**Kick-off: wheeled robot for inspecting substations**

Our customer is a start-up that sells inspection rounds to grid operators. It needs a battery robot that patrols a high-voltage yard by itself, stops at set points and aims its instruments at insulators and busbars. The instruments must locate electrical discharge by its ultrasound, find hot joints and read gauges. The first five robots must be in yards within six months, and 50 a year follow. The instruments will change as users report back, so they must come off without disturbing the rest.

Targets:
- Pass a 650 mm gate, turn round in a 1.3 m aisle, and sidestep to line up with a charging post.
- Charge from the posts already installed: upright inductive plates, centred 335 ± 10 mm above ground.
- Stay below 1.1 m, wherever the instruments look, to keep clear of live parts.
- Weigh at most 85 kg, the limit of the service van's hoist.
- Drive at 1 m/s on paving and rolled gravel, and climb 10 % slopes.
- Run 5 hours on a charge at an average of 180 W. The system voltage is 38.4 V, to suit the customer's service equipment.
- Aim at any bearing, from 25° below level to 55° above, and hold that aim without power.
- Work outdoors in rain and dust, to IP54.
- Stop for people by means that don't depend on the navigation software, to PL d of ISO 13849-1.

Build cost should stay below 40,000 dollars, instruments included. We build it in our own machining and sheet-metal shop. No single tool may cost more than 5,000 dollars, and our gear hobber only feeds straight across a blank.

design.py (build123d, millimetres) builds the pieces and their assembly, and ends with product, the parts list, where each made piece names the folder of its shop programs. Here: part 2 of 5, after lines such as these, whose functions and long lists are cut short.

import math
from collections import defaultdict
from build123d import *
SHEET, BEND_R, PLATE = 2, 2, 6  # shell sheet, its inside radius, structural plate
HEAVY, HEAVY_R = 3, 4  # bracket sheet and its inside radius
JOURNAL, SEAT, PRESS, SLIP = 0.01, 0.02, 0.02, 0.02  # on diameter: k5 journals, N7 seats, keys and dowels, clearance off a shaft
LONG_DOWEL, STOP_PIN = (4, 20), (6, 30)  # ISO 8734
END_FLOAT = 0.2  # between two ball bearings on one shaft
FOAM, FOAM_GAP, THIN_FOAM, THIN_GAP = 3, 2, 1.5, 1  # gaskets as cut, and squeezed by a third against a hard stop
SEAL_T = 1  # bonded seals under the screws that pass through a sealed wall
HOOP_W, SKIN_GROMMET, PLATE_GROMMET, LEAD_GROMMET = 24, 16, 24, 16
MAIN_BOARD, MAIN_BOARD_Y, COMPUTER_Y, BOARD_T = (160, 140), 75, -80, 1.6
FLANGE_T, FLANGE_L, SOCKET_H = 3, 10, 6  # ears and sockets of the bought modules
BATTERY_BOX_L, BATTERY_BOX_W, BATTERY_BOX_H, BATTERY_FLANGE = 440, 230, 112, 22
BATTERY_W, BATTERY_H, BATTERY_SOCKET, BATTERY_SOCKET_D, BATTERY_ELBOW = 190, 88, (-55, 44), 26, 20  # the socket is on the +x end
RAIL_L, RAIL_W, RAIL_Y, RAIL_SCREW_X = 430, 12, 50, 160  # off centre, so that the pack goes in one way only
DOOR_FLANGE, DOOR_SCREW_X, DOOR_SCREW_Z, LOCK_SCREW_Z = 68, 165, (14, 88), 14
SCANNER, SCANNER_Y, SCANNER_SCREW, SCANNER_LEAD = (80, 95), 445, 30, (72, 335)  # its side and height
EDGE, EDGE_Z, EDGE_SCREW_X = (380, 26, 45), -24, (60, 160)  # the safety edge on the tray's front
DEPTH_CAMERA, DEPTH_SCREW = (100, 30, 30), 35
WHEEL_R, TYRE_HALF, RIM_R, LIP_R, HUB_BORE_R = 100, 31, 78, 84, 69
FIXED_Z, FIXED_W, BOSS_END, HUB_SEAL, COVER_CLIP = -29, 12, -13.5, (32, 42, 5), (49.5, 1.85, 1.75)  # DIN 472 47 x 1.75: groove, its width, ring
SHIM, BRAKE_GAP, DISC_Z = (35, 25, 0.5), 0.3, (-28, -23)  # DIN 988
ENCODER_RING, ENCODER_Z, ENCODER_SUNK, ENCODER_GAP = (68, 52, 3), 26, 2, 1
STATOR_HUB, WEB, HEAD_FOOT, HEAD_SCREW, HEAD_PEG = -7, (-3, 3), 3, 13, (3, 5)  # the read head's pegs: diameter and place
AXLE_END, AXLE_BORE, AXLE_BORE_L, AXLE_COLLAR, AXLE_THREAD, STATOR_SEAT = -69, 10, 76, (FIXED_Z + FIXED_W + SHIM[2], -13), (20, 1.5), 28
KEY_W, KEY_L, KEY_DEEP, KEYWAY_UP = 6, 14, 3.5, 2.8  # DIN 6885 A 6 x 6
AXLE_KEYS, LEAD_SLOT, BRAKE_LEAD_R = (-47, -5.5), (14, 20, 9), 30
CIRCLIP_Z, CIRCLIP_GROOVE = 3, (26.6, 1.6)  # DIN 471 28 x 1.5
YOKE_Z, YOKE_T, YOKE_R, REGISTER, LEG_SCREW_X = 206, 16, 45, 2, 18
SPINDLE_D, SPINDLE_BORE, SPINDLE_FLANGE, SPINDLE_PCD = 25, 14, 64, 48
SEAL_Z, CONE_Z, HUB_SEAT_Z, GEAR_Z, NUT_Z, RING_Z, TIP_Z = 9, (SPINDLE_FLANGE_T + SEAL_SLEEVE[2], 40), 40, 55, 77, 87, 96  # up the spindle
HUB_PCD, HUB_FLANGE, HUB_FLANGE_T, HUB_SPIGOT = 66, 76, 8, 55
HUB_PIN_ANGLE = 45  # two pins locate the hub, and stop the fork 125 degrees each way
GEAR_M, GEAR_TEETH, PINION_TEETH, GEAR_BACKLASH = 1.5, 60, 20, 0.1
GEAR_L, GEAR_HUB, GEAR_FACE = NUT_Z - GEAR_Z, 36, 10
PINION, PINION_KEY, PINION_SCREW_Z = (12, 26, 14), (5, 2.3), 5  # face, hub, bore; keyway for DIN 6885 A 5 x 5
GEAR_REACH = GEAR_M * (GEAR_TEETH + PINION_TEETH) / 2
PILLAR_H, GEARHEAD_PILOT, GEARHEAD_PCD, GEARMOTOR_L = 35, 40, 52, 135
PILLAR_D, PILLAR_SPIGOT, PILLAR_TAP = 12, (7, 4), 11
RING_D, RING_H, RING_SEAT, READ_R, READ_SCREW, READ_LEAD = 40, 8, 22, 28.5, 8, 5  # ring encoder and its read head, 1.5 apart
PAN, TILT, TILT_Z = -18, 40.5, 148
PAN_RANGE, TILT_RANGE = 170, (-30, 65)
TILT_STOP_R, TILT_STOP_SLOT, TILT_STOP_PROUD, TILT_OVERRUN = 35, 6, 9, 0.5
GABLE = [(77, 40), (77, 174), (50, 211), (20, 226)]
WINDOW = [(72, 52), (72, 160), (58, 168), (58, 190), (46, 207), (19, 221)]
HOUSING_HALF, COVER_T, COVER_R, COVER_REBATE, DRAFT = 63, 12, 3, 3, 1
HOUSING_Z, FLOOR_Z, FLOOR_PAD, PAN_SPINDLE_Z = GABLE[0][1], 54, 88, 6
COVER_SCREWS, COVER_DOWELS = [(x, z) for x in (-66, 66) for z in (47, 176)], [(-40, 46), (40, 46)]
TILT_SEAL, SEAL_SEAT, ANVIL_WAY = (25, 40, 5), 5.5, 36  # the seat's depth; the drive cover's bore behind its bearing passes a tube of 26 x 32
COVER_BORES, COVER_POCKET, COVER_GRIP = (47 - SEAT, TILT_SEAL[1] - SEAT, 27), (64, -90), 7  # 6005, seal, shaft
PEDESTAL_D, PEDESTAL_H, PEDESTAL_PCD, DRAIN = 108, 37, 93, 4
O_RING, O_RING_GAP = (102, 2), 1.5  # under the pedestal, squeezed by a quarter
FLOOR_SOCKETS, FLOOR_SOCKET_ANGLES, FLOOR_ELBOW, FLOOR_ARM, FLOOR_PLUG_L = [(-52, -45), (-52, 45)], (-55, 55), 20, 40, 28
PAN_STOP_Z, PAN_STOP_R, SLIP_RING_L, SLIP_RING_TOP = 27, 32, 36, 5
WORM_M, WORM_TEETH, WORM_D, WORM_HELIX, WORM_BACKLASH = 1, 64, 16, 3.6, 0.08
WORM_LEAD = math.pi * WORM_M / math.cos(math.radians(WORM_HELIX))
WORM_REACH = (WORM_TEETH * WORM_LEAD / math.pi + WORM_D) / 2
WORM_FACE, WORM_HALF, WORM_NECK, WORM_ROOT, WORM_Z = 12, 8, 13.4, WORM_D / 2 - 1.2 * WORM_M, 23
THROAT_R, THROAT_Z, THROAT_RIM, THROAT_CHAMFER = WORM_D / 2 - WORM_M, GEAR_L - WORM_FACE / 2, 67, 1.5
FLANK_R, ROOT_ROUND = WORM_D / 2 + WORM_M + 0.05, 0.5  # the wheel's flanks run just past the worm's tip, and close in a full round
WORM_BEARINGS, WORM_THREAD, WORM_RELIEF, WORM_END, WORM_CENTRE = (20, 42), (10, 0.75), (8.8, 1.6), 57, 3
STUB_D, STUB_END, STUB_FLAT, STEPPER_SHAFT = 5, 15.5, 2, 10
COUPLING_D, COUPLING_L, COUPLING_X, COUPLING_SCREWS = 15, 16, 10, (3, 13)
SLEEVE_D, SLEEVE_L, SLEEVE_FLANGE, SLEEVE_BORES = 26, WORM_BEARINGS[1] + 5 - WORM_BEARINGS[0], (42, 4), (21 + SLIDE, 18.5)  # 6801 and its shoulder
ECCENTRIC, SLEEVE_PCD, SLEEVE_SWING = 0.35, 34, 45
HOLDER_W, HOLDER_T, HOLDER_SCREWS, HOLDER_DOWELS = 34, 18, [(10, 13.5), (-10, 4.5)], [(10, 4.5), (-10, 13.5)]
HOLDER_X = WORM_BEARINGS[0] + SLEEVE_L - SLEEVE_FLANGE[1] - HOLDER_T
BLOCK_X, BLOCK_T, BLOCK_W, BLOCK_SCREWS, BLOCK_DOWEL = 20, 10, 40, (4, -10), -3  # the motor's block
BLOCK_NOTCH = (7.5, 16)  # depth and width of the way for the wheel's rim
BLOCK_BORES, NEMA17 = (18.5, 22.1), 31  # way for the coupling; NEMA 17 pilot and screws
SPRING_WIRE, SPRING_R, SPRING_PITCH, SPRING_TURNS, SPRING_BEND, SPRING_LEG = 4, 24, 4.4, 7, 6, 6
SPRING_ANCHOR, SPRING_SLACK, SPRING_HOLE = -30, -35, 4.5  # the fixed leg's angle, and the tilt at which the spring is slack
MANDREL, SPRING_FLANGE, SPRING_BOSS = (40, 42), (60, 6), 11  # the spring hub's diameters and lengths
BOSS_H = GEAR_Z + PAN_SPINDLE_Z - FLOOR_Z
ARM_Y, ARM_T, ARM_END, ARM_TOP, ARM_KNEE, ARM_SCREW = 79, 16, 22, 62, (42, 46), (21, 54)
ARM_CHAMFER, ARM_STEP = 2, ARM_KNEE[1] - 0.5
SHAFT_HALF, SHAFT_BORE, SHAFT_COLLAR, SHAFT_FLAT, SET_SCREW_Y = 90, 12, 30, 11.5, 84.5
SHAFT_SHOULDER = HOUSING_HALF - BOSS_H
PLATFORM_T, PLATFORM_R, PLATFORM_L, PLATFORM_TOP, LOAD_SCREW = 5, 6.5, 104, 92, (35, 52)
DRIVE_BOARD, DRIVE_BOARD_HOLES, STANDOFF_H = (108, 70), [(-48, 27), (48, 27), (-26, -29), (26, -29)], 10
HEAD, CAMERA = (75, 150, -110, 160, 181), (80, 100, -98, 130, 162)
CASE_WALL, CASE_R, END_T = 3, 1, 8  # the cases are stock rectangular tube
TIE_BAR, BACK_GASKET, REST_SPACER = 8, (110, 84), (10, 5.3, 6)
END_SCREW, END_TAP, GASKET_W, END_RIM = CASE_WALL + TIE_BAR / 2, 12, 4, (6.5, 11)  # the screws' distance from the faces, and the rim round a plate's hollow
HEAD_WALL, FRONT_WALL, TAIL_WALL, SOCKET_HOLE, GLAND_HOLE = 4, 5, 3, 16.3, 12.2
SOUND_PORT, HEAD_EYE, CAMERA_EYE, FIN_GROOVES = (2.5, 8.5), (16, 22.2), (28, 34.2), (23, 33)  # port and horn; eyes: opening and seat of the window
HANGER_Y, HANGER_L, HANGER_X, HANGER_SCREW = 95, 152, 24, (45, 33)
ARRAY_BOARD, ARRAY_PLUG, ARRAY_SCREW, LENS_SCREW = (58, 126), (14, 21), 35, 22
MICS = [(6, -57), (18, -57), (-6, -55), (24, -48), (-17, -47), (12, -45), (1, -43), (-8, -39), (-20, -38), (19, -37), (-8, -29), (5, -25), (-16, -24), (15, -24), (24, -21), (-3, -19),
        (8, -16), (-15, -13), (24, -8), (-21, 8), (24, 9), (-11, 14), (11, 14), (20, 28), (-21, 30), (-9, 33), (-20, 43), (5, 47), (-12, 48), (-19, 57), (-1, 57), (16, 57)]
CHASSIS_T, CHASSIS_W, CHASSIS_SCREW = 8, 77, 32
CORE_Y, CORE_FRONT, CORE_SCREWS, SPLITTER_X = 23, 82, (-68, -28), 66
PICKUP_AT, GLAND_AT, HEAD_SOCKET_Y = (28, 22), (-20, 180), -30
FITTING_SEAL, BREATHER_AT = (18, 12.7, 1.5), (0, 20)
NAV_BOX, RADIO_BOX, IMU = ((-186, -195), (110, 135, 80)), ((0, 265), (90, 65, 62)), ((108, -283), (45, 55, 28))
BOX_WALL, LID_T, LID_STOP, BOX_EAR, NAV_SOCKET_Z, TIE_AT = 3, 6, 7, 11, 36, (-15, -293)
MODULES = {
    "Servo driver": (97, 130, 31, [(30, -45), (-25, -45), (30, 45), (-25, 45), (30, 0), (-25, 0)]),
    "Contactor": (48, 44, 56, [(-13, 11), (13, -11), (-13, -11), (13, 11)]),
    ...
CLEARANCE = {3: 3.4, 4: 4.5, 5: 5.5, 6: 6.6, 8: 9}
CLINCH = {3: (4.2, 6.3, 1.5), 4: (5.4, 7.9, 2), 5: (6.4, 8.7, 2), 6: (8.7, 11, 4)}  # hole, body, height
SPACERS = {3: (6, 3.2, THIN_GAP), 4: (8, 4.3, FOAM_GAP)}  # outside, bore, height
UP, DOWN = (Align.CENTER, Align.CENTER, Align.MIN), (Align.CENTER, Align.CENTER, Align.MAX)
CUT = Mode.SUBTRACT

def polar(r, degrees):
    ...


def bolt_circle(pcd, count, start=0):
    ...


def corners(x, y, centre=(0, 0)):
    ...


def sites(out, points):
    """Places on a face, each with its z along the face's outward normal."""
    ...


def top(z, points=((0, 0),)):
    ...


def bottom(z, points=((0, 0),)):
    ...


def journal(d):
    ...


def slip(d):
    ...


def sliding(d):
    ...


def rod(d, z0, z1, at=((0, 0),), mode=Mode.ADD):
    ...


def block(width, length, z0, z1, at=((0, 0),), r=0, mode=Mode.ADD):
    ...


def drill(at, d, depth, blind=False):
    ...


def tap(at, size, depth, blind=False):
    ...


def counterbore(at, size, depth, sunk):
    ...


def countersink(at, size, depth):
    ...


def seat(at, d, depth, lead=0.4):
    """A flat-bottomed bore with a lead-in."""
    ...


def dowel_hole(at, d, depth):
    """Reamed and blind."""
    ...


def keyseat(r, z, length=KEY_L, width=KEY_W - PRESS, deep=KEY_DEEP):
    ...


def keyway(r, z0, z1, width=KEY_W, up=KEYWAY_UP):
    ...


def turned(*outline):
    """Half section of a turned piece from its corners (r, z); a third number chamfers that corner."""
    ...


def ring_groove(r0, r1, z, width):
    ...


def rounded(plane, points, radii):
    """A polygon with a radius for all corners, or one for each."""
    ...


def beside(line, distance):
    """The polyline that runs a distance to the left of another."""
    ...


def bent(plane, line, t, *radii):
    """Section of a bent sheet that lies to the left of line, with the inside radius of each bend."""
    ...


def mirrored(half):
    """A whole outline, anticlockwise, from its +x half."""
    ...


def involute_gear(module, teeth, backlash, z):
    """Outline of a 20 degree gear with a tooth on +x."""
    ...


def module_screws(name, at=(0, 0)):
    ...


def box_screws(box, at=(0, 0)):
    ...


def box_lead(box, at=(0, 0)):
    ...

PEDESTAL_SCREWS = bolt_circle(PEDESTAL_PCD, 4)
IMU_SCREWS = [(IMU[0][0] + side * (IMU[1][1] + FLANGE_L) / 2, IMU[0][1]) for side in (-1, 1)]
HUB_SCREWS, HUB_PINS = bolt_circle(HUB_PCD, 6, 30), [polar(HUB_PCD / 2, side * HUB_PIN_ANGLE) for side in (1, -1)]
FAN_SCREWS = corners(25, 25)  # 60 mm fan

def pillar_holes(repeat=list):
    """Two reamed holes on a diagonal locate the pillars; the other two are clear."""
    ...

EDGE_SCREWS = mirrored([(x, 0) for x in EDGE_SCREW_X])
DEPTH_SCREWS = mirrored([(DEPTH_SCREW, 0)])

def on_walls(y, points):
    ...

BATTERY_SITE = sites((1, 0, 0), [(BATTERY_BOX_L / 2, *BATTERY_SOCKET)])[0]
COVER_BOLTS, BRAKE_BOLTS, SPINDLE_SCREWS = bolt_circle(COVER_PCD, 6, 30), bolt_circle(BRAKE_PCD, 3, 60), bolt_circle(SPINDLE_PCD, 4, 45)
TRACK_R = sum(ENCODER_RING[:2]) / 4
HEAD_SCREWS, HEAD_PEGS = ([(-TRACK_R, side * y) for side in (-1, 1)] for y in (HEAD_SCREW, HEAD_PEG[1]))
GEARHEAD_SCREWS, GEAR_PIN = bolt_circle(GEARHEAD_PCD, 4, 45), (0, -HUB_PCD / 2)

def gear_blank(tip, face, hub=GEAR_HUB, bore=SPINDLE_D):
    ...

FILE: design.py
def make_pinion():
    face, hub, bore = PINION
    with BuildPart() as pinion:
        extrude(involute_gear(GEAR_M, PINION_TEETH, GEAR_BACKLASH, GEAR_L - face), face)
        rod(hub, 0, GEAR_L)
        revolve(gear_blank(GEAR_M * PINION_TEETH, *PINION), Axis.Z, mode=Mode.INTERSECT)
        keyway(bore / 2, 0, GEAR_L, *PINION_KEY)
        tap(sites((0, 1, 0), [(0, hub / 2, PINION_SCREW_Z)]), 5, hub / 2)
    return pinion.part


def make_motor_plate():
    with BuildPart() as plate:
        block(140, 104, 0, PLATE, [(22, 0)], r=10)
        drill(top(PLATE), RING_D + 2, PLATE)
        drill(top(PLATE, [(GEAR_REACH, 0)]), GEARHEAD_PILOT + 0.3, PLATE)
        pillar_holes()
        drill(top(PLATE, [(-READ_R, side * READ_SCREW) for side in (-1, 1)]), CLEARANCE[3], PLATE)
        countersink(bottom(0, [(x + GEAR_REACH, y) for x, y in GEARHEAD_SCREWS]), 5, PLATE)
    return plate.part


def make_motor_pillar():
    """Its spigots enter base and motor plate, and so set the gears' mesh and the encoder's gap."""
    r, spigot, deep = PILLAR_D / 2, slip(PILLAR_SPIGOT[0]), PILLAR_SPIGOT[1]
    with BuildPart() as pillar:
        revolve(turned((0, -deep), (spigot, -deep, 0.3), (spigot, 0), (r, 0, 0.3), (r, PILLAR_H, 0.3), (spigot, PILLAR_H), (spigot, PILLAR_H + deep, 0.3), (0, PILLAR_H + deep)), Axis.Z)
        tap(bottom(-deep) + top(PILLAR_H + deep), 5, PILLAR_TAP, blind=True)
    return pillar.part


# ---------------------------------------------------------------- pan-tilt
def under_blocks(motor, holder):
    """Holes in the feet of the motor's block and the worm's, seen along the wheel's axis."""
    return [(BLOCK_X + BLOCK_T / 2, y - WORM_REACH) for y in motor] + [(-HOLDER_X - x, y - WORM_REACH) for y, x in holder]


BLOCK_FEET, BLOCK_PINS = under_blocks(BLOCK_SCREWS, HOLDER_SCREWS), under_blocks([BLOCK_DOWEL], HOLDER_DOWELS)
COVER_FEET, COVER_PINS = ([(-x, y) for x, y in points] for points in (BLOCK_FEET, BLOCK_PINS))
BRIDGE_L, BRIDGE_X = BLOCK_X + BLOCK_T + HOLDER_X + HOLDER_T, (BLOCK_X + BLOCK_T - HOLDER_X - HOLDER_T) / 2
WORM_RELIEF_Z, SLEEVE_AXIS = -WORM_BEARINGS[1] - 4, (0, -ECCENTRIC)
SLEEVE_SCREWS = [(0, side * SLEEVE_PCD / 2 - ECCENTRIC) for side in (-1, 1)]
PAN_STOP = Rot(0, 0, HUB_PIN_ANGLE + 180) * sites((1, 0, 0), [(PAN_STOP_R, 0, PAN_STOP_Z)])[0]  # meets the hub's pin 171 degrees each way
TILT_STOP = polar(TILT_STOP_R, 90 + sum(TILT_RANGE) / 2)  # meets the ends of the arm's slot 2 degrees beyond the range
READ_SCREWS = [(side * READ_SCREW, -READ_R) for side in (-1, 1)]
ARM_SLANT = math.degrees(math.atan2(ARM_KNEE[0] - ARM_END, ARM_KNEE[1] + ARM_END))
ARM_SCREWS = mirrored([ARM_SCREW])
LOAD_SCREWS = corners(*LOAD_SCREW)


def make_pedestal():
    r, step, floor = PEDESTAL_D / 2, O_RING[0] / 2, PAN_SPINDLE_Z + REGISTER
    with BuildPart() as pedestal:
        revolve(turned((10, 0, 1), (step, 0), (step, O_RING_GAP), (r, O_RING_GAP, 0.3), (r, PEDESTAL_H, 4), (40, PEDESTAL_H, 0.5), (40, floor),
                       (SPINDLE_FLANGE / 2, floor, 0.5), (SPINDLE_FLANGE / 2, PAN_SPINDLE_Z), (10, PAN_SPINDLE_Z)), Axis.Z)
        drill([Rot(0, 0, angle) * at for angle in (45, 225) for at in sites((1, 0, 0), [(r, 0, floor + 2.5)])], DRAIN, r - 38)
        countersink(bottom(0, SPINDLE_SCREWS), 6, PAN_SPINDLE_Z)
        drill([PAN_STOP * Pos(0, 0, r - PAN_STOP_R)], LONG_DOWEL[0] - PRESS, r - 38)
        tap(bottom(0, PEDESTAL_SCREWS), 6, 15, blind=True)
    return pedestal.part


def grown(half, by):
    """The symmetric outline moved outward."""
    whole = mirrored(half)
    return beside([whole[-1], *whole, whole[0]], -by)[1:-1]


def gable(plane, by=0):
    return rounded(plane, grown(GABLE, by), [r + by for r in (5, 12, 20, 30, 30, 20, 12, 5)])


def housing_casting(stock=0):
    """The housing as it leaves the sand, parted at y = 0, with stock on its ends, its underside and the drive's pad."""
    slope = math.tan(math.radians(DRAFT))
    half, rise = HOUSING_HALF + stock, HOUSING_HALF * slope
    radii = lambda by: [5 + by, 5 + by, 5 - by, 8 + by, 14 + by, 24 + by]
    opening = lambda plane, by: rounded(plane, grown(WINDOW, by), radii(by) + radii(by)[::-1])
    pad = lambda plane, by: rounded(plane, mirrored([(FLOOR_PAD / 2 + 6 + by, FLOOR_Z - 6), (FLOOR_PAD / 2 - stock + by, FLOOR_Z + stock + by * bool(stock))]), 0)
    sole = lambda plane, by: rounded(plane, mirrored([(WINDOW[0][0] + 3 * by, HOUSING_Z - stock - by), (WINDOW[0][0] + 3 * by, HOUSING_Z + 5)]), 0)
    with BuildPart() as casting:
        for section, grow, mode in ((gable, 1, Mode.ADD), (opening, -1, CUT), (pad, 1, Mode.ADD), *[(sole, 1, Mode.ADD)] * bool(stock)):
            for end in (Plane.XZ.offset(half), Plane.XZ.offset(-half)):
                loft([section(Plane.XZ, grow * rise), section(end, -grow * stock * slope)], ruled=True, mode=mode)
    return casting.part


def make_pan_housing():
    with BuildPart() as housing:
        add(housing_casting())
        block(200, 200, 0, HOUSING_Z, mode=CUT)
        seat(bottom(HOUSING_Z), HUB_FLANGE + 1, PAN_SPINDLE_Z + HUB_SEAT_Z - HOUSING_Z)
        seat(bottom(PAN_SPINDLE_Z + HUB_SEAT_Z), HUB_SPIGOT, FLOOR_Z - HOUSING_Z)
        tap(bottom(HOUSING_Z, HUB_SCREWS), 5, FLOOR_Z - HOUSING_Z)
        counterbore(bottom(HOUSING_Z, BLOCK_FEET), 4, FLOOR_Z - HOUSING_Z, FLOOR_Z - HOUSING_Z - COVER_GRIP)
        tap(bottom(HOUSING_Z, FLOOR_SOCKETS), 16, FLOOR_Z - HOUSING_Z)
        tap(on_walls(HOUSING_HALF, COVER_SCREWS), 4, 11, blind=True)
        dowel_hole(on_walls(HOUSING_HALF, COVER_DOWELS), 4 - PRESS, 7)
        drill(bottom(HOUSING_Z, BLOCK_PINS), LONG_DOWEL[0] - PRESS, FLOOR_Z - HOUSING_Z)
    return housing.part


def cover_body():
    """Origin on the tilt axis, on the face that meets the housing."""
    about_axis = lambda points: [(x, z - TILT_Z) for x, z in points]
    with BuildPart() as cover:
        extrude(gable(Plane((0, -TILT_Z, 0)), -COVER_REBATE), THIN_GAP)
        extrude(gable(Plane((0, -TILT_Z, THIN_GAP))), COVER_T - THIN_GAP)
        fillet(cover.edges().group_by(Axis.Z)[-1], COVER_R)
        extrude(rounded(Plane.XY, mirrored([COVER_POCKET, (COVER_POCKET[0], 16), (FLOOR_PAD / 2, 16), (FLOOR_PAD / 2, -64)]), [7, 7, 7, 4, 4, 7, 7, 7]), COVER_T - 4, mode=CUT)
        rod(56, -BOSS_H, 0)
        seat(bottom(-BOSS_H), COVER_BORES[0], FIXED_W)
        counterbore(top(COVER_T, about_axis(COVER_SCREWS)), 4, COVER_T, COVER_T - COVER_GRIP)
        dowel_hole(bottom(0, about_axis(COVER_DOWELS)), 4 + SLIP, 6)
    return cover.part


def make_board_cover():
    with BuildPart() as cover:
        add(cover_body())
        drill(bottom(-BOSS_H), COVER_BORES[1], FIXED_W + SEAL_SEAT)
        drill(top(COVER_T), COVER_BORES[2], COVER_T)
        tap(bottom(0, DRIVE_BOARD_HOLES), 3, 7, blind=True)
    return cover.part


def make_drive_cover():
    """The seal's seat opens outward, behind the arm: through it an anvil backs the bearing's inner ring while the shaft is pressed in."""
    with BuildPart() as cover:
        add(cover_body())
        drill(top(COVER_T), ANVIL_WAY, COVER_T)
        seat(top(COVER_T), COVER_BORES[1], SEAL_SEAT)
        counterbore(top(COVER_T, COVER_FEET), 4, COVER_T, COVER_T - COVER_GRIP)
        drill(top(COVER_T, [*COVER_PINS, TILT_STOP]), LONG_DOWEL[0] - PRESS, COVER_T)
    return cover.part


def make_cover_gasket():
    with BuildPart() as gasket:
        extrude(gable(Plane((0, -TILT_Z, 0))), THIN_FOAM)
        extrude(gable(Plane((0, -TILT_Z, 0)), -COVER_REBATE), THIN_FOAM, mode=CUT)
    return gasket.part


def worm_blank():
    """The bearing beside the thread is tight on it; the far one slides, so that the nut can set it."""
    tip, neck, stub, screw, near = WORM_D / 2 + WORM_M, WORM_NECK / 2, STUB_D / 2, slip(WORM_THREAD[0]), WORM_BEARINGS[0]
    with BuildPart() as blank:
        revolve(turned((0, WORM_CENTRE / 2 - WORM_END), (WORM_CENTRE / 2, -WORM_END), (screw, -WORM_END, 0.6), (screw, WORM_RELIEF_Z), (sliding(12), WORM_RELIEF_Z, 0.3),
                       (sliding(12), -near - 6), (journal(12), -near - 5), (journal(12), -near), (neck, -near), (neck, -WORM_HALF), (tip, -WORM_HALF, 1.5), (tip, WORM_HALF, 1.5),
                       (stub, WORM_HALF), (stub, STUB_END, 0.4), (0, STUB_END)), Axis.Z)  # 6801 journals, M10 x 0.75
    return blank.part


def worm_groove(r):
    """Half the width of the thread's groove at radius r."""
    return WORM_LEAD / 4 + (r - WORM_D / 2) * math.tan(math.radians(20))


def make_worm():
    root, out, (relief, width) = WORM_ROOT, WORM_D / 2 + WORM_M + 0.3, WORM_RELIEF
    with BuildPart() as turn:
        sweep(turned((root, -worm_groove(root)), (out, -worm_groove(out)), (out, worm_groove(out)), (root, worm_groove(root))),
              Edge.make_helix(WORM_LEAD, WORM_LEAD, WORM_D / 2), is_frenet=True)
    with BuildPart() as worm:
        add(worm_blank())
        for lead in range(-3, 3):
            with Locations((0, 0, lead * WORM_LEAD)):
                add(turn.part, mode=CUT)
        ring_groove(relief / 2, out, WORM_RELIEF_Z - width, width)
        block(2, STUB_D, COUPLING_X, STUB_END, [(STUB_FLAT + 1, 0)], mode=CUT)
    return worm.part


def worm_wheel_section():
    """Half section of the wheel before its throat is turned; the hub stands on the shim."""
    bore, hub, rim, low = SPINDLE_D / 2, GEAR_HUB / 2, THROAT_RIM / 2, GEAR_L - WORM_FACE
    return turned((bore, SHIM[2], 0.5), (hub, SHIM[2], 0.5), (hub, low), (rim, low, THROAT_CHAMFER), (rim, GEAR_L, THROAT_CHAMFER), (bore, GEAR_L, 0.5))


def wheel_flank(height, reach, side):
    """The point of the wheel's flank that the worm's thread touches at a height above its axis and a reach toward the wheel."""
    r, pitch, screw = math.hypot(reach, height), WORM_REACH - WORM_D / 2, WORM_LEAD / math.tau
    thread = screw * math.atan2(height, reach) + side * ((WORM_LEAD + WORM_BACKLASH) / 2 - worm_groove(r))
    slope = side * math.tan(math.radians(20)) * reach / r + screw * height / r ** 2
    x, y = WORM_REACH - reach, (reach - WORM_D / 2) / slope
    return polar(math.hypot(x, y), math.degrees(math.atan2(y, x) + (thread - y) / pitch))


def tooth_gap(height):
    """Section of the wheel's gap on +x, at a height above the middle of the throat."""
    deep, rim = math.sqrt(FLANK_R ** 2 - height ** 2), WORM_REACH - THROAT_RIM / 2
    shares = [k / 3 for k in range(4)]
    left, right = [Edge.make_spline([wheel_flank(height, rim + (deep - rim) * share, side) for share in shares], parameters=shares) for side in (1, -1)]
    root = Edge.make_bezier(left @ 1, left @ 1 + (left % 1) * ROOT_ROUND, right @ 1 + (right % 1) * ROOT_ROUND, right @ 1)
    return Pos(0, 0, THROAT_Z + height) * Face(Wire([left, root, right, Edge.make_line(right @ 0, left @ 0)]))


def make_worm_wheel():
    """Throated, with a tooth on +x; its flanks envelop the worm and bear on it along lines."""
    sections = [tooth_gap(WORM_FACE * k / 6) for k in range(-3, 4)]
    with BuildPart() as gap:
        loft(sections)
    with BuildPart() as wheel:
        revolve(worm_wheel_section(), Axis.Z)
        with Locations((0, 0, THROAT_Z)):
            Torus(WORM_REACH, THROAT_R, mode=CUT)
        keyway(SPINDLE_D / 2, 0, GEAR_L)
        with PolarLocations(0, WORM_TEETH, 180 / WORM_TEETH):
            add(gap.part, mode=CUT)
    return wheel.part


def sleeve_barrel():
    r, (flange, t) = slip(SLEEVE_D), SLEEVE_FLANGE
    return turned((0, 0), (r, 0, 0.4), (r, SLEEVE_L - t), (flange / 2, SLEEVE_L - t), (flange / 2, SLEEVE_L), (0, SLEEVE_L))


def make_worm_sleeve():
    """Origin on the worm's axis; two screws through the slots of its flange clamp it to the block where it is set."""
    bearing, shoulder = SLEEVE_BORES
    with BuildPart() as sleeve:
        revolve(sleeve_barrel().moved(Pos(*SLEEVE_AXIS)), Axis((*SLEEVE_AXIS, 0), (0, 0, 1)))
        drill(top(SLEEVE_L), shoulder, SLEEVE_L)
        seat(bottom(0) + top(SLEEVE_L), bearing, 5)
        with BuildSketch(Plane.XY.offset(SLEEVE_L)) as slots:
            for middle in (90, 270):
                SlotArc(CenterArc(SLEEVE_AXIS, SLEEVE_PCD / 2, middle - SLEEVE_SWING, 2 * SLEEVE_SWING, mode=Mode.PRIVATE), CLEARANCE[3])
        extrude(slots.sketch, -SLEEVE_FLANGE[1], mode=CUT)
    return sleeve.part


def make_worm_block():
    """Holds the worm's sleeve. z runs along the worm and away from it, x toward the wheel; it stands on +y."""
    foot = lambda side, points: sites((0, side, 0), [(x, side * WORM_Z, z) for x, z in points])
    with BuildPart() as bearer:
        block(HOLDER_W, 2 * WORM_Z, 0, HOLDER_T)
        seat(top(HOLDER_T, [SLEEVE_AXIS]), SLEEVE_D, HOLDER_T)
        tap(top(HOLDER_T, SLEEVE_SCREWS), 3, 7.5, blind=True)
        tap(foot(1, HOLDER_SCREWS) + foot(-1, HOLDER_SCREWS[:1]), 4, 7.5, blind=True)
        dowel_hole(foot(1, HOLDER_DOWELS), LONG_DOWEL[0] + SLIP, 8.5)
    return bearer.part

def make_motor_block():
    """z runs along the worm and away from it, x toward the wheel; it stands on -y."""
    foot = lambda side, places: sites((0, side, 0), [(x, side * WORM_Z, BLOCK_T / 2) for x in places])
    with BuildPart() as bearer:
        block(BLOCK_W, 2 * WORM_Z, 0, BLOCK_T)
        block(2 * BLOCK_NOTCH[0], BLOCK_NOTCH[1], 0, BLOCK_T, [(BLOCK_W / 2, 0)], r=3.5, mode=CUT)
        drill(top(BLOCK_T), BLOCK_BORES[0], BLOCK_T)
        seat(top(BLOCK_T), BLOCK_BORES[1], 2.5)
        counterbore(bottom(0, corners(NEMA17 / 2, NEMA17 / 2)), 3, BLOCK_T, 3.2)
        tap(foot(-1, BLOCK_SCREWS) + foot(1, BLOCK_SCREWS[:1]), 4, 7.5, blind=True)
        dowel_hole(foot(-1, [BLOCK_DOWEL]), LONG_DOWEL[0] + SLIP, 8.5)
    return bearer.part


def bridge_holes(t):
    drill(top(t, BLOCK_FEET[::2]), CLEARANCE[4], t)
    drill(top(t, READ_SCREWS), CLEARANCE[3], t)
    drill(top(t, [(0, -READ_R)]), READ_LEAD, t)


def make_sensor_bridge():
    with BuildPart() as bridge:
        block(BRIDGE_L, 22, 0, SHEET, [(BRIDGE_X, 8 - WORM_REACH)], r=2)
        bridge_holes(SHEET)
    return bridge.part


SPRING_SLOPE = math.atan(SPRING_PITCH / (math.tau * SPRING_R))
SPRING_OFFSET = SPRING_BEND * (1 - math.sin(SPRING_SLOPE))  # from the coil's end to its leg
SPRING_LEG_R, SPRING_LAG = math.hypot(SPRING_R, SPRING_OFFSET), math.degrees(math.atan2(SPRING_OFFSET, SPRING_R))
SPRING_SWEEP = 360 * SPRING_TURNS + SPRING_ANCHOR + TILT - 2 * SPRING_LAG
SPRING_Z = 2 * WORM_Z + PLATE
HUB_SCREW_Z = MANDREL[1] + SPRING_FLANGE[1] + SPRING_BOSS / 2
HUB_SCREW = sites((1, 0, 0), [(MANDREL[0] / 2, 0, HUB_SCREW_Z)])


def make_spring_plate():
    """The tilt drive's sensor bridge; it forks round the shaft and holds the balance spring's fixed leg."""
    with BuildPart() as plate:
        block(BRIDGE_L, 40, 0, PLATE, [(BRIDGE_X, 17 - WORM_REACH)], r=4)
        with BuildSketch() as fork:
            SlotCenterPoint((0, 10), (0, 0), SHAFT_COLLAR + 2)
        extrude(fork.sketch, PLATE, mode=CUT)
        bridge_holes(PLATE)
        drill(top(PLATE, [polar(SPRING_LEG_R, SPRING_ANCHOR)]), SPRING_HOLE, PLATE)
    return plate.part


def make_balance_spring():
    """A left-hand torsion spring with its legs along the axis; it winds up as the instruments look up."""
    rise = SPRING_BEND * math.cos(SPRING_SLOPE)
    with BuildPart() as spring:
        with BuildLine() as wire:
            coil = Helix(SPRING_PITCH, SPRING_PITCH * SPRING_SWEEP / 360, SPRING_R, (0, 0, rise), lefthand=True)
            for end, out in ((0, -1), (1, 1)):
                along = Vector((coil % end).X, (coil % end).Y).normalized()
                heel = coil @ end + (along * SPRING_OFFSET + (0, 0, rise)) * out
                TangentArc(coil @ end, heel, tangent=(coil % end) * out)
                Line(heel, heel + (0, 0, out * SPRING_LEG))
        with BuildSketch(Plane.XY.offset(-SPRING_LEG)) as section:
            with Locations((SPRING_R, SPRING_OFFSET)):
                Circle(SPRING_WIRE / 2)
        sweep(section.sketch, wire.wire(), is_frenet=False)
    return spring.part


def make_spring_hub():
    """The spring's mandrel; its flange holds the moving leg, and a cross screw in its boss ties it to the tilt shaft."""
    bore, r, flange = SHAFT_COLLAR / 2 + SLIP, MANDREL[0] / 2, SPRING_FLANGE[0] / 2
    low, high = MANDREL[1], MANDREL[1] + SPRING_FLANGE[1]
    with BuildPart() as hub:
        revolve(turned((bore, 0, 0.5), (r, 0, 1), (r, low), (flange, low, 0.5), (flange, high, 0.5), (r, high), (r, high + SPRING_BOSS, 0.5), (bore, high + SPRING_BOSS, 0.5)), Axis.Z)
        drill(top(high, [(0, SPRING_LEG_R)]), SPRING_HOLE, SPRING_FLANGE[1])
        countersink(HUB_SCREW, 4, r)
    return hub.part


def make_tilt_shaft():
    """The wheel's end is tight in its bearing; the other slides, so that the board cover comes off by hand."""
    tight, free, collar, bore, shoulder = journal(SPINDLE_D), slip(SPINDLE_D), SHAFT_COLLAR / 2, SHAFT_BORE / 2, SHAFT_SHOULDER
    with BuildPart() as shaft:
        revolve(turned((bore, -SHAFT_HALF), (free, -SHAFT_HALF, 1), (free, END_FLOAT - shoulder), (collar, END_FLOAT - shoulder, 0.5),
                       (collar, shoulder - GEAR_L, 0.5), (tight, shoulder - GEAR_L), (tight, ARM_Y - 3), (free, ARM_Y - 2), (free, SHAFT_HALF, 1), (bore, SHAFT_HALF)), Axis.Z)
        keyseat(SPINDLE_D / 2, shoulder - GEAR_L / 2 + 1)
        tap(sites((1, 0, 0), [(collar, 0, HOUSING_HALF - SPRING_Z - 1 - HUB_SCREW_Z)]), 4, collar)
        for z in (-SHAFT_HALF, ARM_Y):
            block(4, SPINDLE_D, z, z + SHAFT_HALF - ARM_Y, [(SHAFT_FLAT + 2, 0)], mode=CUT)
    return shaft.part


def arm_set_screws(r_end, r_side):
    z, side = SET_SCREW_Y - ARM_Y, polar(1, 180 + ARM_SLANT)
    return sites((0, -1, 0), [(0, -r_end, z)]) + sites((*side, 0), [(r_side * side[0], r_side * side[1], z)])


ARM_FLANK = ARM_END * sum(polar(1, ARM_SLANT))


def make_tilt_arm():
    with BuildPart() as arm:
        extrude(rounded(Plane.XY, mirrored([(ARM_END, -ARM_END), ARM_KNEE, (ARM_KNEE[0], ARM_TOP)]), [6, 20, 4, 4, 20, 6]), ARM_T)
        chamfer(arm.edges().group_by(Axis.Z)[-1], ARM_CHAMFER)
        block(100, 40, 0, PLATFORM_T, [(0, ARM_STEP + 20)], mode=CUT)
        with BuildSketch() as slot:  # for the stop pin
            swing = TILT_RANGE[1] - TILT_RANGE[0] + 2 * TILT_OVERRUN
            SlotArc(CenterArc((0, 0), TILT_STOP_R, 90 - swing / 2, swing, mode=Mode.PRIVATE), TILT_STOP_SLOT)
        extrude(slot.sketch, TILT_STOP_SLOT, mode=CUT)
        seat(bottom(0), SPINDLE_D, SHAFT_HALF - ARM_Y + 0.5)
        counterbore(top(ARM_T, ARM_SCREWS), 5, ARM_T, 6)
        for at, depth in zip(arm_set_screws(ARM_END, ARM_FLANK), (ARM_END, ARM_FLANK)):
            tap([at], 6, depth - 6)
    return arm.part


def make_platform():
    y = ARM_Y + PLATFORM_T
    with BuildPart() as platform:
        extrude(bent(Plane.YZ, mirrored([(y, ARM_KNEE[1]), (y, PLATFORM_TOP)]), PLATFORM_T, PLATFORM_R, PLATFORM_R), PLATFORM_L / 2, both=True)
        drill(on_walls(y, ARM_SCREWS) + top(PLATFORM_TOP, LOAD_SCREWS), CLINCH[5][0], PLATFORM_T)
    return platform.part


def make_adapter_plate():
    with BuildPart() as plate:
        block(PLATFORM_L, 2 * HANGER_Y, 0, PLATE, r=4)
        block(44, 120, 0, PLATE, r=10, mode=CUT)
        drill(top(PLATE, LOAD_SCREWS), CLEARANCE[5], PLATE)
    return plate.part


def make_positioner_board():
    with BuildPart() as board:
        block(*DRIVE_BOARD, 0, BOARD_T)
        drill(top(BOARD_T), 34, BOARD_T)
        drill(top(BOARD_T, DRIVE_BOARD_HOLES), 3.2, BOARD_T)
    return board.part


# ---------------------------------------------------------------- instruments
HANGER_Z, CASE_Y = PLATFORM_TOP + PLATE, HANGER_Y - HEAVY - SEAL_T
ARRAY_SCREWS, LENS_SCREWS = [(0, -ARRAY_SCREW), (0, ARRAY_SCREW)], [(-LENS_SCREW, 0), (LENS_SCREW, 0)]
CORE_HOLES = [(x, side * CORE_Y) for x in CORE_SCREWS for side in (-1, 1)]
CHASSIS_SCREWS = [(0, -CHASSIS_SCREW), (0, CHASSIS_SCREW)]
PICKUP_SITE = Plane((CAMERA[0] / 2, *PICKUP_AT), x_dir=(0, *polar(1, -30)), z_dir=(1, 0, 0)).location
GLAND_SITE = sites((0, -1, 0), [(GLAND_AT[0], -CAMERA[1] / 2, GLAND_AT[1])])[0]


def hanger_screws(size, side, y=HANGER_Y):
    return sites((0, side, 0), [(x, side * y, z) for x, z in corners(*HANGER_SCREW, (HANGER_X, size[4]))])


def hanger(size, side, high):
    """An L bracket, in the tilt frame."""
    line = [(side * 40, HANGER_Z), (side * HANGER_Y, HANGER_Z), (side * HANGER_Y, high)]
    with BuildPart() as bracket:
        extrude(bent(Plane.YZ.offset(HANGER_X), line[::side], HEAVY, HEAVY_R), HANGER_L / 2, both=True)
        fillet(bracket.edges().filter_by(Axis.Y).group_by(Axis.Z)[-1], 6)
        drill(hanger_screws(size, side), CLEARANCE[5], HEAVY)
        drill(bottom(HANGER_Z, [p for p in LOAD_SCREWS if p[1] * side > 0]), CLEARANCE[5], HEAVY)
    return bracket.part


def make_head_bracket():
    return hanger(HEAD, -1, 234)


def make_camera_bracket():
    return hanger(CAMERA, 1, 208)


def case_length(size):
    return size[3] - size[2] - 2 * END_T


def end_screws(size):
    return corners(size[0] / 2 - END_SCREW, size[1] / 2 - END_SCREW)


def on_back(size, side, points):
    """Places of the chassis, on the outside of the wall that carries it."""
    return sites((side, 0, 0), [(side * size[0] / 2, y, x + HANGER_X - size[2] - END_T) for x, y in points])


def tube_length(size):
    return case_length(size) - 2 * FOAM_GAP


def case_tube(size, side):
    """A length of tube along z, which runs from the front to the tail; side is its back."""
    (width, height), end = size[:2], FOAM_GAP + tube_length(size)
    with BuildPart() as case:
        block(width, height, FOAM_GAP, end, r=CASE_R)
        block(width - 2 * CASE_WALL, height - 2 * CASE_WALL, FOAM_GAP, end, mode=CUT)
        drill(on_back(size, side, corners(*HANGER_SCREW)), CLEARANCE[5], CASE_WALL)
        countersink(on_back(size, side, CHASSIS_SCREWS), 3, CASE_WALL)
    return case.part


def tie_bar(size):
    """Square bar, bonded into a corner of the tube; it takes a screw of each end plate."""
    with BuildPart() as bar:
        block(TIE_BAR, TIE_BAR, 0, tube_length(size))
        tap(bottom(0) + top(tube_length(size)), 3, END_TAP, blind=True)
    return bar.part


def make_head_tie_bar():
    return tie_bar(HEAD)


def make_camera_tie_bar():
    return tie_bar(CAMERA)


def make_back_gasket():
    """Self-adhesive; it fills the gap between case and bracket and covers the chassis' screws. The bonded seals in its holes set its squeeze."""
    with BuildPart() as gasket:
        block(*BACK_GASKET, 0, THIN_FOAM, r=6)
        drill(top(THIN_FOAM, corners(*HANGER_SCREW)), 9, THIN_FOAM)
    return gasket.part


def make_head_case():
    return case_tube(HEAD, -1)


def make_camera_case():
    with BuildPart() as case:
        add(case_tube(CAMERA, 1))
        drill([PICKUP_SITE, GLAND_SITE], GLAND_HOLE, CASE_WALL)
    return case.part


def land(size):
    return [s - 2 * GASKET_W for s in size[:2]]


def case_gasket(size):
    """Self-adhesive; it sticks to the end plate, round its land."""
    with BuildPart() as gasket:
        block(*size[:2], 0, FOAM, r=CASE_R)
        block(*land(size), 0, FOAM, r=3, mode=CUT)
    return gasket.part


def make_head_gasket():
    return case_gasket(HEAD)


def make_camera_gasket():
    return case_gasket(CAMERA)


def end_plate(size, wall):
    """The outer face is at z = -END_T; four screws draw the land on to the tie bars, which sets the gasket's squeeze."""
    with BuildPart() as plate:
        block(*size[:2], -END_T, 0, r=CASE_R)
        block(*land(size), 0, FOAM_GAP, r=3)
        block(size[0] - 2 * END_RIM[0], size[1] - 2 * END_RIM[1], wall - END_T, FOAM_GAP, r=4.5, mode=CUT)
        drill(bottom(-END_T, end_screws(size)), CLEARANCE[3], END_T + FOAM_GAP)
    return plate.part


def make_head_front():
    port, horn = SOUND_PORT
    with BuildPart() as plate:
        add(end_plate(HEAD, HEAD_WALL))
        drill(bottom(-END_T, MICS), port, HEAD_WALL)  # short and flared
        with Locations(*bottom(-END_T, MICS)):
            Cone(0, horn / 2, horn / 2, align=DOWN, mode=CUT)
        drill(bottom(-END_T), HEAD_EYE[0], HEAD_WALL)
        drill(bottom(-END_T), HEAD_EYE[1], 2.2)
        tap(bottom(-END_T, ARRAY_SCREWS + LENS_SCREWS), 3, HEAD_WALL)  # under the membrane
    return plate.part


def make_head_tail():
    with BuildPart() as plate:
        add(end_plate(HEAD, TAIL_WALL))
        drill(bottom(-END_T, [(0, HEAD_SOCKET_Y)]), SOCKET_HOLE, TAIL_WALL)
        drill(bottom(-END_T, [BREATHER_AT]), GLAND_HOLE, TAIL_WALL)
    return plate.part


def make_camera_front():
    windows = [(0, -CORE_Y), (0, CORE_Y)]
    with BuildPart() as plate:
        add(end_plate(CAMERA, FRONT_WALL))
        block(6, 72, -END_T, 3 - END_T, mirrored([(x, 0) for x in FIN_GROOVES]), r=2.9, mode=CUT)
        drill(top(0, windows), CAMERA_EYE[0], END_T)
        drill(bottom(-END_T, windows), CAMERA_EYE[1], 2.2)
    return plate.part


def make_camera_tail():
    with BuildPart() as plate:
        add(end_plate(CAMERA, TAIL_WALL))
        drill(bottom(-END_T, [BREATHER_AT]), GLAND_HOLE, TAIL_WALL)
    return plate.part


def make_instrument_chassis():
    with BuildPart() as plate:
        block(156, CHASSIS_W, 0, CHASSIS_T, r=5)
        block(72, 48, 0, CHASSIS_T, [(20, 0)], r=6, mode=CUT)
        block(34, 24, 0, CHASSIS_T, [(-41, 0)], r=6, mode=CUT)
        tap(top(CHASSIS_T, corners(*HANGER_SCREW)), 5, CHASSIS_T)
        tap(top(CHASSIS_T, CHASSIS_SCREWS), 3, CHASSIS_T)
        tap(top(CHASSIS_T, [p[::-1] for p in module_screws("Array processor")] + module_screws("Power splitter", (SPLITTER_X, 0))), 4, CHASSIS_T)
        countersink(bottom(0, CORE_HOLES), 3, CHASSIS_T)
    return plate.part


def array_outline(t, screw_hole):
    with BuildPart() as sheet:
        block(*ARRAY_BOARD, 0, t, r=3)
        drill(top(t), HEAD_EYE[0], t)
        drill(top(t, ARRAY_SCREWS + LENS_SCREWS), screw_hole, t)
    return sheet.part


def make_array_board():
    with BuildPart() as board:
        add(array_outline(BOARD_T, 3.2))
        drill(top(BOARD_T, MICS), 0.5, BOARD_T)
    return board.part


def make_array_gasket():
    with BuildPart() as gasket:
        add(array_outline(THIN_FOAM, SPACERS[3][0]))
        drill(top(THIN_FOAM, MICS), 3, THIN_FOAM)
    return gasket.part


# ---------------------------------------------------------------- deck boxes
def lid_screws(box):
    return corners(box[1][0] / 2 - 8, box[1][1] / 2 - 8)


def box_rim(box):
    return box[1][2] - LID_T - FOAM_GAP


def box_walls(box):
    """The walls in plan, with a boss in each corner."""
    width, length, _ = box[1]
    with BuildSketch() as walls:
        RectangleRounded(width, length, 10)
        RectangleRounded(width - 2 * BOX_WALL, length - 2 * BOX_WALL, 10 - BOX_WALL, mode=CUT)
        with Locations(*lid_screws(box)):
            Circle(6.5)
    return walls.sketch


def deck_box(box, feet):
    width, length, _ = box[1]
    with BuildPart() as tub:
        extrude(box_walls(box), box_rim(box))
        block(width, length, 0, BOX_WALL, r=10)
        block(width - 12, length + 2 * BOX_EAR, 0, BOX_WALL, r=5)
        rod(10, 0, BOX_WALL + 6, feet)
        rod(24, 0, BOX_WALL + 1.5, [box_lead(box)])
        drill(top(box_rim(box), lid_screws(box)) + top(BOX_WALL + 6, feet), 4, 7.5)  # for M3 inserts
        drill(top(BOX_WALL, box_screws(box)), CLEARANCE[4], BOX_WALL)
        drill(bottom(0, [box_lead(box)]), SKIN_GROMMET + 6, 1.5)  # squeezes the grommet's flange by a quarter
        drill(bottom(0, [box_lead(box)]), 12, BOX_WALL + 1.5)
    return tub.part


def lid_gasket(box):
    with BuildPart() as gasket:
        extrude(box_walls(box), FOAM)
        drill(top(FOAM, lid_screws(box)), LID_STOP, FOAM)
    return gasket.part


def deck_lid(box):
    width, length, _ = box[1]
    with BuildPart() as lid:
        block(width + 3, length + 3, 0, LID_T, r=11.5)
        fillet(lid.edges().group_by(Axis.Z)[-1], 2)
        block(width - 30, length - 2 * BOX_WALL, 0, LID_T - BOX_WALL, r=3, mode=CUT)
        rod(LID_STOP, -FOAM_GAP, 0, lid_screws(box))
        countersink(top(LID_T, lid_screws(box)), 3, LID_T + FOAM_GAP)
    return lid.part


NAV_FEET, RADIO_FEET = module_screws("Satellite receiver"), [p[::-1] for p in module_screws("Radio")]


def make_navigation_box():
    with BuildPart() as box:
        add(deck_box(NAV_BOX, NAV_FEET))
        drill(sites((0, -1, 0), [(0, -NAV_BOX[1][1] / 2, NAV_SOCKET_Z)]), SOCKET_HOLE, BOX_WALL)
    return box.part


def make_navigation_lid():
    return deck_lid(NAV_BOX)


def make_navigation_gasket():
    return lid_gasket(NAV_BOX)


def make_radio_box():
    with BuildPart() as box:
        add(deck_box(RADIO_BOX, RADIO_FEET))
        block(4, 4, 0, 38, corners(RADIO_BOX[1][0] / 2 + 1, 12), r=1)
    return box.part


def make_radio_lid():
    return deck_lid(RADIO_BOX)


def make_radio_gasket():
    return lid_gasket(RADIO_BOX)


# ---------------------------------------------------------------- bought parts
def ring(d, bore, z0, z1):
    rod(d, z0, z1)
    rod(bore, z0, z1, mode=CUT)


def hexagon(across, z0, z1, mode=Mode.ADD):
    with BuildSketch(Plane.XY.offset(z0)) as plan:
        RegularPolygon(across / 2, 6, major_radius=False)
    extrude(plan.sketch, z1 - z0, mode=mode)


def make_ring(d, bore, length, z=0):
    with BuildPart() as part:
        ring(d, bore, z, z + length)
    return part.part


def make_cap_screw(d, length):  # ISO 4762
    head, key = {3: (5.5, 2.5), 4: (7, 3), 5: (8.5, 4), 6: (10, 5), 8: (13, 6)}[d]
    with BuildPart() as screw:
        revolve(turned((0, -length), (d / 2, -length, 0.12 * d), (d / 2, 0), (head / 2, 0), (head / 2, d, 0.1 * d), (0, d)), Axis.Z)
        hexagon(key, 0.45 * d, d, CUT)
    return screw.part


def make_button_screw(d, length):  # ISO 7380
    head, key, high = 0.95 * d, {3: 2, 4: 2.5, 5: 3}[d], 0.55 * d
    with BuildPart() as screw:
        revolve(turned((0, -length), (d / 2, -length, 0.12 * d), (d / 2, 0), (head, 0), (head, 0.15 * high), (0.8 * head, 0.6 * high), (0.45 * head, high), (0, high)), Axis.Z)
        hexagon(key, 0.3 * high, high, CUT)
    return screw.part


def make_flat_screw(d, length):  # ISO 10642
    with BuildPart() as screw:
        revolve(turned((0, -length), (d / 2, -length, 0.1 * d), (d / 2, -0.62 * d), (1.12 * d, 0), (0, 0)), Axis.Z)
        hexagon({3: 2, 4: 2.5, 5: 3, 6: 4}[d], -0.4 * d, 0, CUT)
    return screw.part


def make_set_screw(d, length):  # ISO 4026
    with BuildPart() as screw:
        revolve(turned((0, -length), (d / 2, -length, 0.11 * d), (d / 2, 0), (0, 0)), Axis.Z)
        hexagon(d / 2, -0.39 * length, 0, CUT)
    return screw.part


def make_nut(d, across, high):
    with BuildPart() as nut:
        hexagon(across, 0, high)
        rod(d, 0, high, mode=CUT)
    return nut.part


def make_locknut():  # KMK 5
    with BuildPart() as nut:
        revolve(turned((12.5, 0), (19, 0, 2), (19, 9), (12.5, 9)), Axis.Z)
        block(4, 5, 0, 9, [(-19, 0), (19, 0)], mode=CUT)
        block(5, 4, 0, 9, [(0, -19), (0, 19)], mode=CUT)
    return nut.part


def make_worm_nut():  # KMK 0
    with BuildPart() as nut:
        revolve(turned((WORM_THREAD[0] / 2, 0), (8, 0, 1), (8, 9), (WORM_THREAD[0] / 2, 9)), Axis.Z)
        block(3, 3, 0, 9, bolt_circle(16, 4), mode=CUT)
    return nut.part


def make_coupling():
    """Two hubs and the acetal disc that slides between them, drawn as one"""
    r, bore, middle = COUPLING_D / 2, (STUB_D + SLIP) / 2, COUPLING_L / 2
    with BuildPart() as coupling:
        revolve(turned((bore, 0, 0.3), (r, 0, 0.3), (r, middle - 2), (r - 0.3, middle - 2), (r - 0.3, middle + 2), (r, middle + 2), (r, COUPLING_L, 0.3), (bore, COUPLING_L, 0.3)), Axis.Z)
        drill(sites((1, 0, 0), [(r, 0, z) for z in COUPLING_SCREWS]), 3, r)
    return coupling.part


def make_clinch_nut(d):
    hole, body, high = CLINCH[d]
    with BuildPart() as nut:
        rod(hole, -0.9, 0)
        rod(body, 0, high)
        rod(d, -0.9, high, mode=CUT)
    return nut.part


BLIND_DEPTH = {3: 4.4, 4: 6.2}


def make_blind_nut(d):
    with BuildPart() as nut:
        add(make_clinch_nut(d))
        rod(d + 1.2, 0, BLIND_DEPTH[d] + 3.5)
        rod(d, 0, BLIND_DEPTH[d], mode=CUT)
    return nut.part


def make_o_ring(bore, cord):
    with BuildPart() as o_ring:
        Torus((bore + cord) / 2, cord / 2)
    return o_ring.part


def make_bush(d, bore, collar, length=10):
    with BuildPart() as bush:
        revolve(turned((bore / 2, -length), (d / 2, -length, 0.6), (d / 2, 0), (d / 2 + 2, 0), (d / 2 + 2, collar), (bore / 2, collar)), Axis.Z)
    return bush.part


def make_pillar(d, across, high, stud):
    with BuildPart() as pillar:
        hexagon(across, 0, high)
        rod(d, -stud, 0)
        rod(d, high - min(high - 2, 2.4 * d), high, mode=CUT)
    return pillar.part


def make_dowel(d, length):  # ISO 2338, ISO 8734
    with BuildPart() as pin:
        revolve(turned((0, 0), (d / 2, 0, 0.1 * d), (d / 2, length, 0.1 * d), (0, length)), Axis.Z)
    return pin.part


def make_circlip():  # DIN 471 28 x 1.5
    with BuildPart() as clip:
        ring(33, CIRCLIP_GROOVE[0], 0, 1.5)
        block(10, 4, 0, 1.5, [(15, 0)], mode=CUT)
    return clip.part


def make_cover_clip():  # DIN 472 47 x 1.75
    with BuildPart() as clip:
        ring(COVER_CLIP[0], 42, 0, COVER_CLIP[2])
        block(10, 10, 0, COVER_CLIP[2], [(23, 0)], mode=CUT)
    return clip.part


def make_encoder_ring(bore):
    with BuildPart() as encoder:
        ring(RING_D, bore, 0, RING_H)
        drill(sites((0, 1, 0), [(0, RING_D / 2, RING_H / 2)]), 3, RING_D / 2)
    return encoder.part


def make_slip_ring():
    """Hangs in the spindle's bore by its flange."""
    with BuildPart() as capsule:
        rod(SPINDLE_BORE - 0.1, -SLIP_RING_L, 0)
        rod(20, 0, 2)
        rod(9.2, -10, 2, mode=CUT)
    return capsule.part


def make_key():
    with BuildPart() as key:
        with BuildSketch(Plane((0, 0, 0), x_dir=(0, 0, 1), z_dir=(1, 0, 0))):
            SlotOverall(KEY_L, KEY_W)
        extrude(amount=KEY_W)
    return key.part


BEARINGS = {"6003": (17, 22.8, 35, 10), "6005": (25, 32, 47, 12), "6801": (12, 14.9, 21, 5)}  # bore, inner ring, outside, width


def make_inner_ring(name):
    bore, shoulder, _, width = BEARINGS[name]
    return make_ring(shoulder, bore, width)


def make_outer_ring(name):
    _, shoulder, outside, width = BEARINGS[name]
    r, land = shoulder / 2 + 0.3, (3 * outside + shoulder) / 8
    with BuildPart() as outer:
        revolve(turned((land, 0), (outside / 2, 0), (outside / 2, width), (land, width), (land, width - 0.3), (r, width - 0.3), (r, 0.3), (land, 0.3)), Axis.Z)
    return outer.part


def make_cone():  # 32005X, with its rollers; the large end is at z = 0
    with BuildPart() as cone:
        revolve(turned((12.5, 0), (19, 0), (21.5, 3.5), (18, 15), (12.5, 15)), Axis.Z)
    return cone.part


def make_cup():  # 32005X
    with BuildPart() as cup:
        revolve(turned((21.5 + SLIP, 3.5), (23.5, 3.5), (23.5, 15), (18 + SLIP, 15)), Axis.Z)
    return cup.part


def make_lip_seal(shaft, outside, width):  # DIN 3760 AS, with a dust lip
    r, out = shaft / 2, outside / 2
    with BuildPart() as seal:
        revolve(turned((r, 0), (out, 0), (out, width), (out - 1.5, width), (out - 1.5, 1.5), (r + 2.5, 1.5), (r + 2.5, width - 1), (r, width - 1), (r, width - 2), (r + 1, 1.5), (r, 0.5)), Axis.Z)
    return seal.part


def make_tyre():
    with BuildPart() as tyre:
        with BuildSketch(Plane.XZ):
            with BuildLine():
                Polyline((WHEEL_R - 4, -22), (WHEEL_R - 11, -TYRE_HALF), (RIM_R, -TYRE_HALF), (RIM_R, TYRE_HALF), (WHEEL_R - 11, TYRE_HALF), (WHEEL_R - 4, 22))
                ThreePointArc((WHEEL_R - 4, 22), (WHEEL_R, 0), (WHEEL_R - 4, -22))
            make_face()
            with Locations((WHEEL_R, -8), (WHEEL_R, 8)):
                Rectangle(6, 2.5, mode=CUT)
        revolve(axis=Axis.Z)
        for z in (-22, 22):  # tread
            with Locations((0, 0, z)), PolarLocations(WHEEL_R, 30, 6):
                Box(12, 2.5, 16, mode=CUT)
    return tyre.part


def make_wheel_stator():
    bore, (low, high) = STATOR_SEAT / 2, WEB
    with BuildPart() as stator:
        revolve(turned((bore, STATOR_HUB), (21, STATOR_HUB), (21, low), (42, low), (42, -8, 1), (57, -8, 2), (57, -4), (60.5, -4), (60.5, 20), (57, 20), (57, 24, 2), (42, 24, 1), (42, high), (bore, high)), Axis.Z)
        keyway(bore, STATOR_HUB, high)
        rod(6, low, high, [(BRAKE_LEAD_R, 0)], CUT)  # for the brake's lead
        rod(3, low, high, HEAD_SCREWS, CUT)
        seat(top(high, HEAD_PEGS), HEAD_PEG[0] + SLIP, high - low)
    return stator.part


def make_brake_magnet():
    bore, face, collar = STATOR_SEAT / 2 + SLIP, DISC_Z[1] + BRAKE_GAP, AXLE_COLLAR[1]
    with BuildPart() as brake:
        revolve(turned((30, face), (50, face), (50, -9, 1), (21, -9), (21, STATOR_HUB), (bore, STATOR_HUB), (bore, collar), (19, collar), (19, collar + 1), (30, collar + 1)), Axis.Z)
        keyway(STATOR_SEAT / 2, collar, STATOR_HUB)
    return brake.part


def make_brake_disc():
    with BuildPart() as disc:
        ring(100, 56.2, *DISC_Z)
        rod(4, *DISC_Z, BRAKE_BOLTS, CUT)
    return disc.part


def make_wheel_read_head():
    """Two pegs place it on the stator's web, and two screws hold it."""
    with BuildPart() as head:
        block(12, 14, WEB[1], ENCODER_Z - ENCODER_GAP, [(-TRACK_R, 0)], r=2)
        block(12, 2 * HEAD_SCREW + 8, WEB[1], WEB[1] + HEAD_FOOT, [(-TRACK_R, 0)], r=3)
        rod(HEAD_PEG[0], WEB[1] - 3, WEB[1], HEAD_PEGS)
        drill(top(WEB[1] + HEAD_FOOT, HEAD_SCREWS), CLEARANCE[3], HEAD_FOOT)
    return head.part


def make_read_head():
    with BuildPart() as head:
        block(24, 14, 0, 8, r=1.5)
        rod(3, 0, 6, [(-READ_SCREW, 0), (READ_SCREW, 0)], CUT)
    return head.part


def make_gearmotor():
    """Its flange is at z = 0, its output points down."""
    with BuildPart() as motor:
        rod(60, 0, 58)
        block(57, 57, 58, GEARMOTOR_L - 22, r=8)
        rod(54, GEARMOTOR_L - 22, GEARMOTOR_L)
        rod(GEARHEAD_PILOT, -3, 0)
        rod(14.2, -3, 12, mode=CUT)
        rod(5, 0, 10, GEARHEAD_SCREWS, CUT)
    return motor.part


def make_gearmotor_output():
    """Sold with its key."""
    with BuildPart() as shaft:
        rod(PINION[2] - SLIP, -35, 12)
        with BuildSketch(Plane((0, 0, -20), x_dir=(0, 0, 1), z_dir=(1, 0, 0))):
            SlotOverall(25, PINION_KEY[0] - SLIP)
        extrude(amount=PINION[2] / 2 + 2)
    return shaft.part


def make_stepper():  # NEMA 17
    with BuildPart() as motor:
        block(42, 42, -40, 0)
        chamfer(motor.edges().filter_by(Axis.Z), 3)
        rod(22, 0, 2)
        rod(5.2, -10, 2, mode=CUT)
        rod(3, -4.5, 0, corners(NEMA17 / 2, NEMA17 / 2), CUT)
    return motor.part


def make_stepper_shaft():
    with BuildPart() as shaft:
        rod(STUB_D, -10, STEPPER_SHAFT)
        block(2, STUB_D, 3, STEPPER_SHAFT, [(STUB_FLAT + 1, 0)], mode=CUT)
    return shaft.part


def make_module(name, screw=4):
    width, length, height, sockets = MODULES[name]
    with BuildPart() as module:
        block(width, length + 2 * FLANGE_L, 0, FLANGE_T, r=2)
        block(width, length, 0, height, r=2)
        block(12, 12, height, height + SOCKET_H, sockets)
        drill(top(FLANGE_T, module_screws(name)), CLEARANCE[screw], FLANGE_T)
    return module.part


def make_inertial_unit():
    width, length, height = IMU[1]
    with BuildPart() as unit:
        block(length + 2 * FLANGE_L, 20, 0, FLANGE_T, r=4)
        block(length, width, 0, height, r=2)
        drill(top(FLANGE_T, [(x - IMU[0][0], 0) for x, _ in IMU_SCREWS]), CLEARANCE[4], FLANGE_T)
        with Locations(*sites((-1, 0, 0), [(-length / 2, -13, 15)])):
            Cylinder(6.5, 20, align=UP)
    return unit.part

def make_battery():
    with BuildPart() as pack:
        block(BATTERY_BOX_L, BATTERY_W, 0, BATTERY_H, r=6)
        block(BATTERY_BOX_L, RAIL_W + 1, 0, PLATE + 1, [(0, RAIL_Y)], mode=CUT)
        with Locations(BATTERY_SITE):
            Cylinder(BATTERY_SOCKET_D / 2, 14, align=UP)
        for side in (-1, 1):
            drill(sites((side, 0, 0), [(side * BATTERY_BOX_L / 2, 0, LOCK_SCREW_Z - SHEET)]), 5, 10)
    return pack.part


def make_battery_plug():
    """Its power cable leaves along +x, its data lead along +y."""
    with BuildPart() as plug:
        revolve(turned((BATTERY_SOCKET_D / 2, 0), (18, 0, 1), (18, BATTERY_ELBOW + 14, 3), (0, BATTERY_ELBOW + 14), (0, 10), (BATTERY_SOCKET_D / 2, 10)), Axis.Z)
        with Locations(*sites((1, 0, 0), [(0, 0, BATTERY_ELBOW)])):
            Cylinder(10, 34, align=UP)
        with Locations(*sites((0, 1, 0), [(0, 0, BATTERY_ELBOW)])):
            Cylinder(4, 24, align=UP)
    return plug.part


def make_scanner():
    """Hangs from its base, at z = 0."""
    side, height = SCANNER
    with BuildPart() as scanner:
        block(side, side, -height / 2, 0, r=4)
        revolve(turned((0, -height), (side / 2 - 8, -height, 2), (side / 2 - 2, -height / 2), (0, -height / 2)), Axis.Z)
        rod(4, -7, 0, corners(SCANNER_SCREW, SCANNER_SCREW), CUT)
    return scanner.part


def make_safety_edge():
    """A hollow rubber profile on its rail, whose back is at z = 0."""
    length, width, depth = EDGE
    with BuildPart() as edge:
        extrude(rounded(Plane.YZ, mirrored([(width / 2, 0), (width / 2, depth)]), [0, 12, 12, 0]), length / 2, both=True)
        rod(5, 0, 9, EDGE_SCREWS, CUT)
    return edge.part


def make_depth_camera():
    width, height, depth = DEPTH_CAMERA
    with BuildPart() as camera:
        block(width, height, 0, depth, r=6)
        drill(top(depth, [(-36, 0), (0, 0), (36, 0)]), 14, 1)
        rod(4, 0, 7, DEPTH_SCREWS, CUT)
    return camera.part


def make_fan():
    with BuildPart() as fan:
        block(60, 60, 0, 25, r=4)
        rod(57, 0, 25, mode=CUT)
        rod(26, 2, 25)
        with Locations((0, 0, 12)), PolarLocations(20.5, 7):
            Box(17.5, 15, 1.2, rotation=(40, 0, 0))
        drill(top(25, FAN_SCREWS), CLEARANCE[4], 25)
    return fan.part
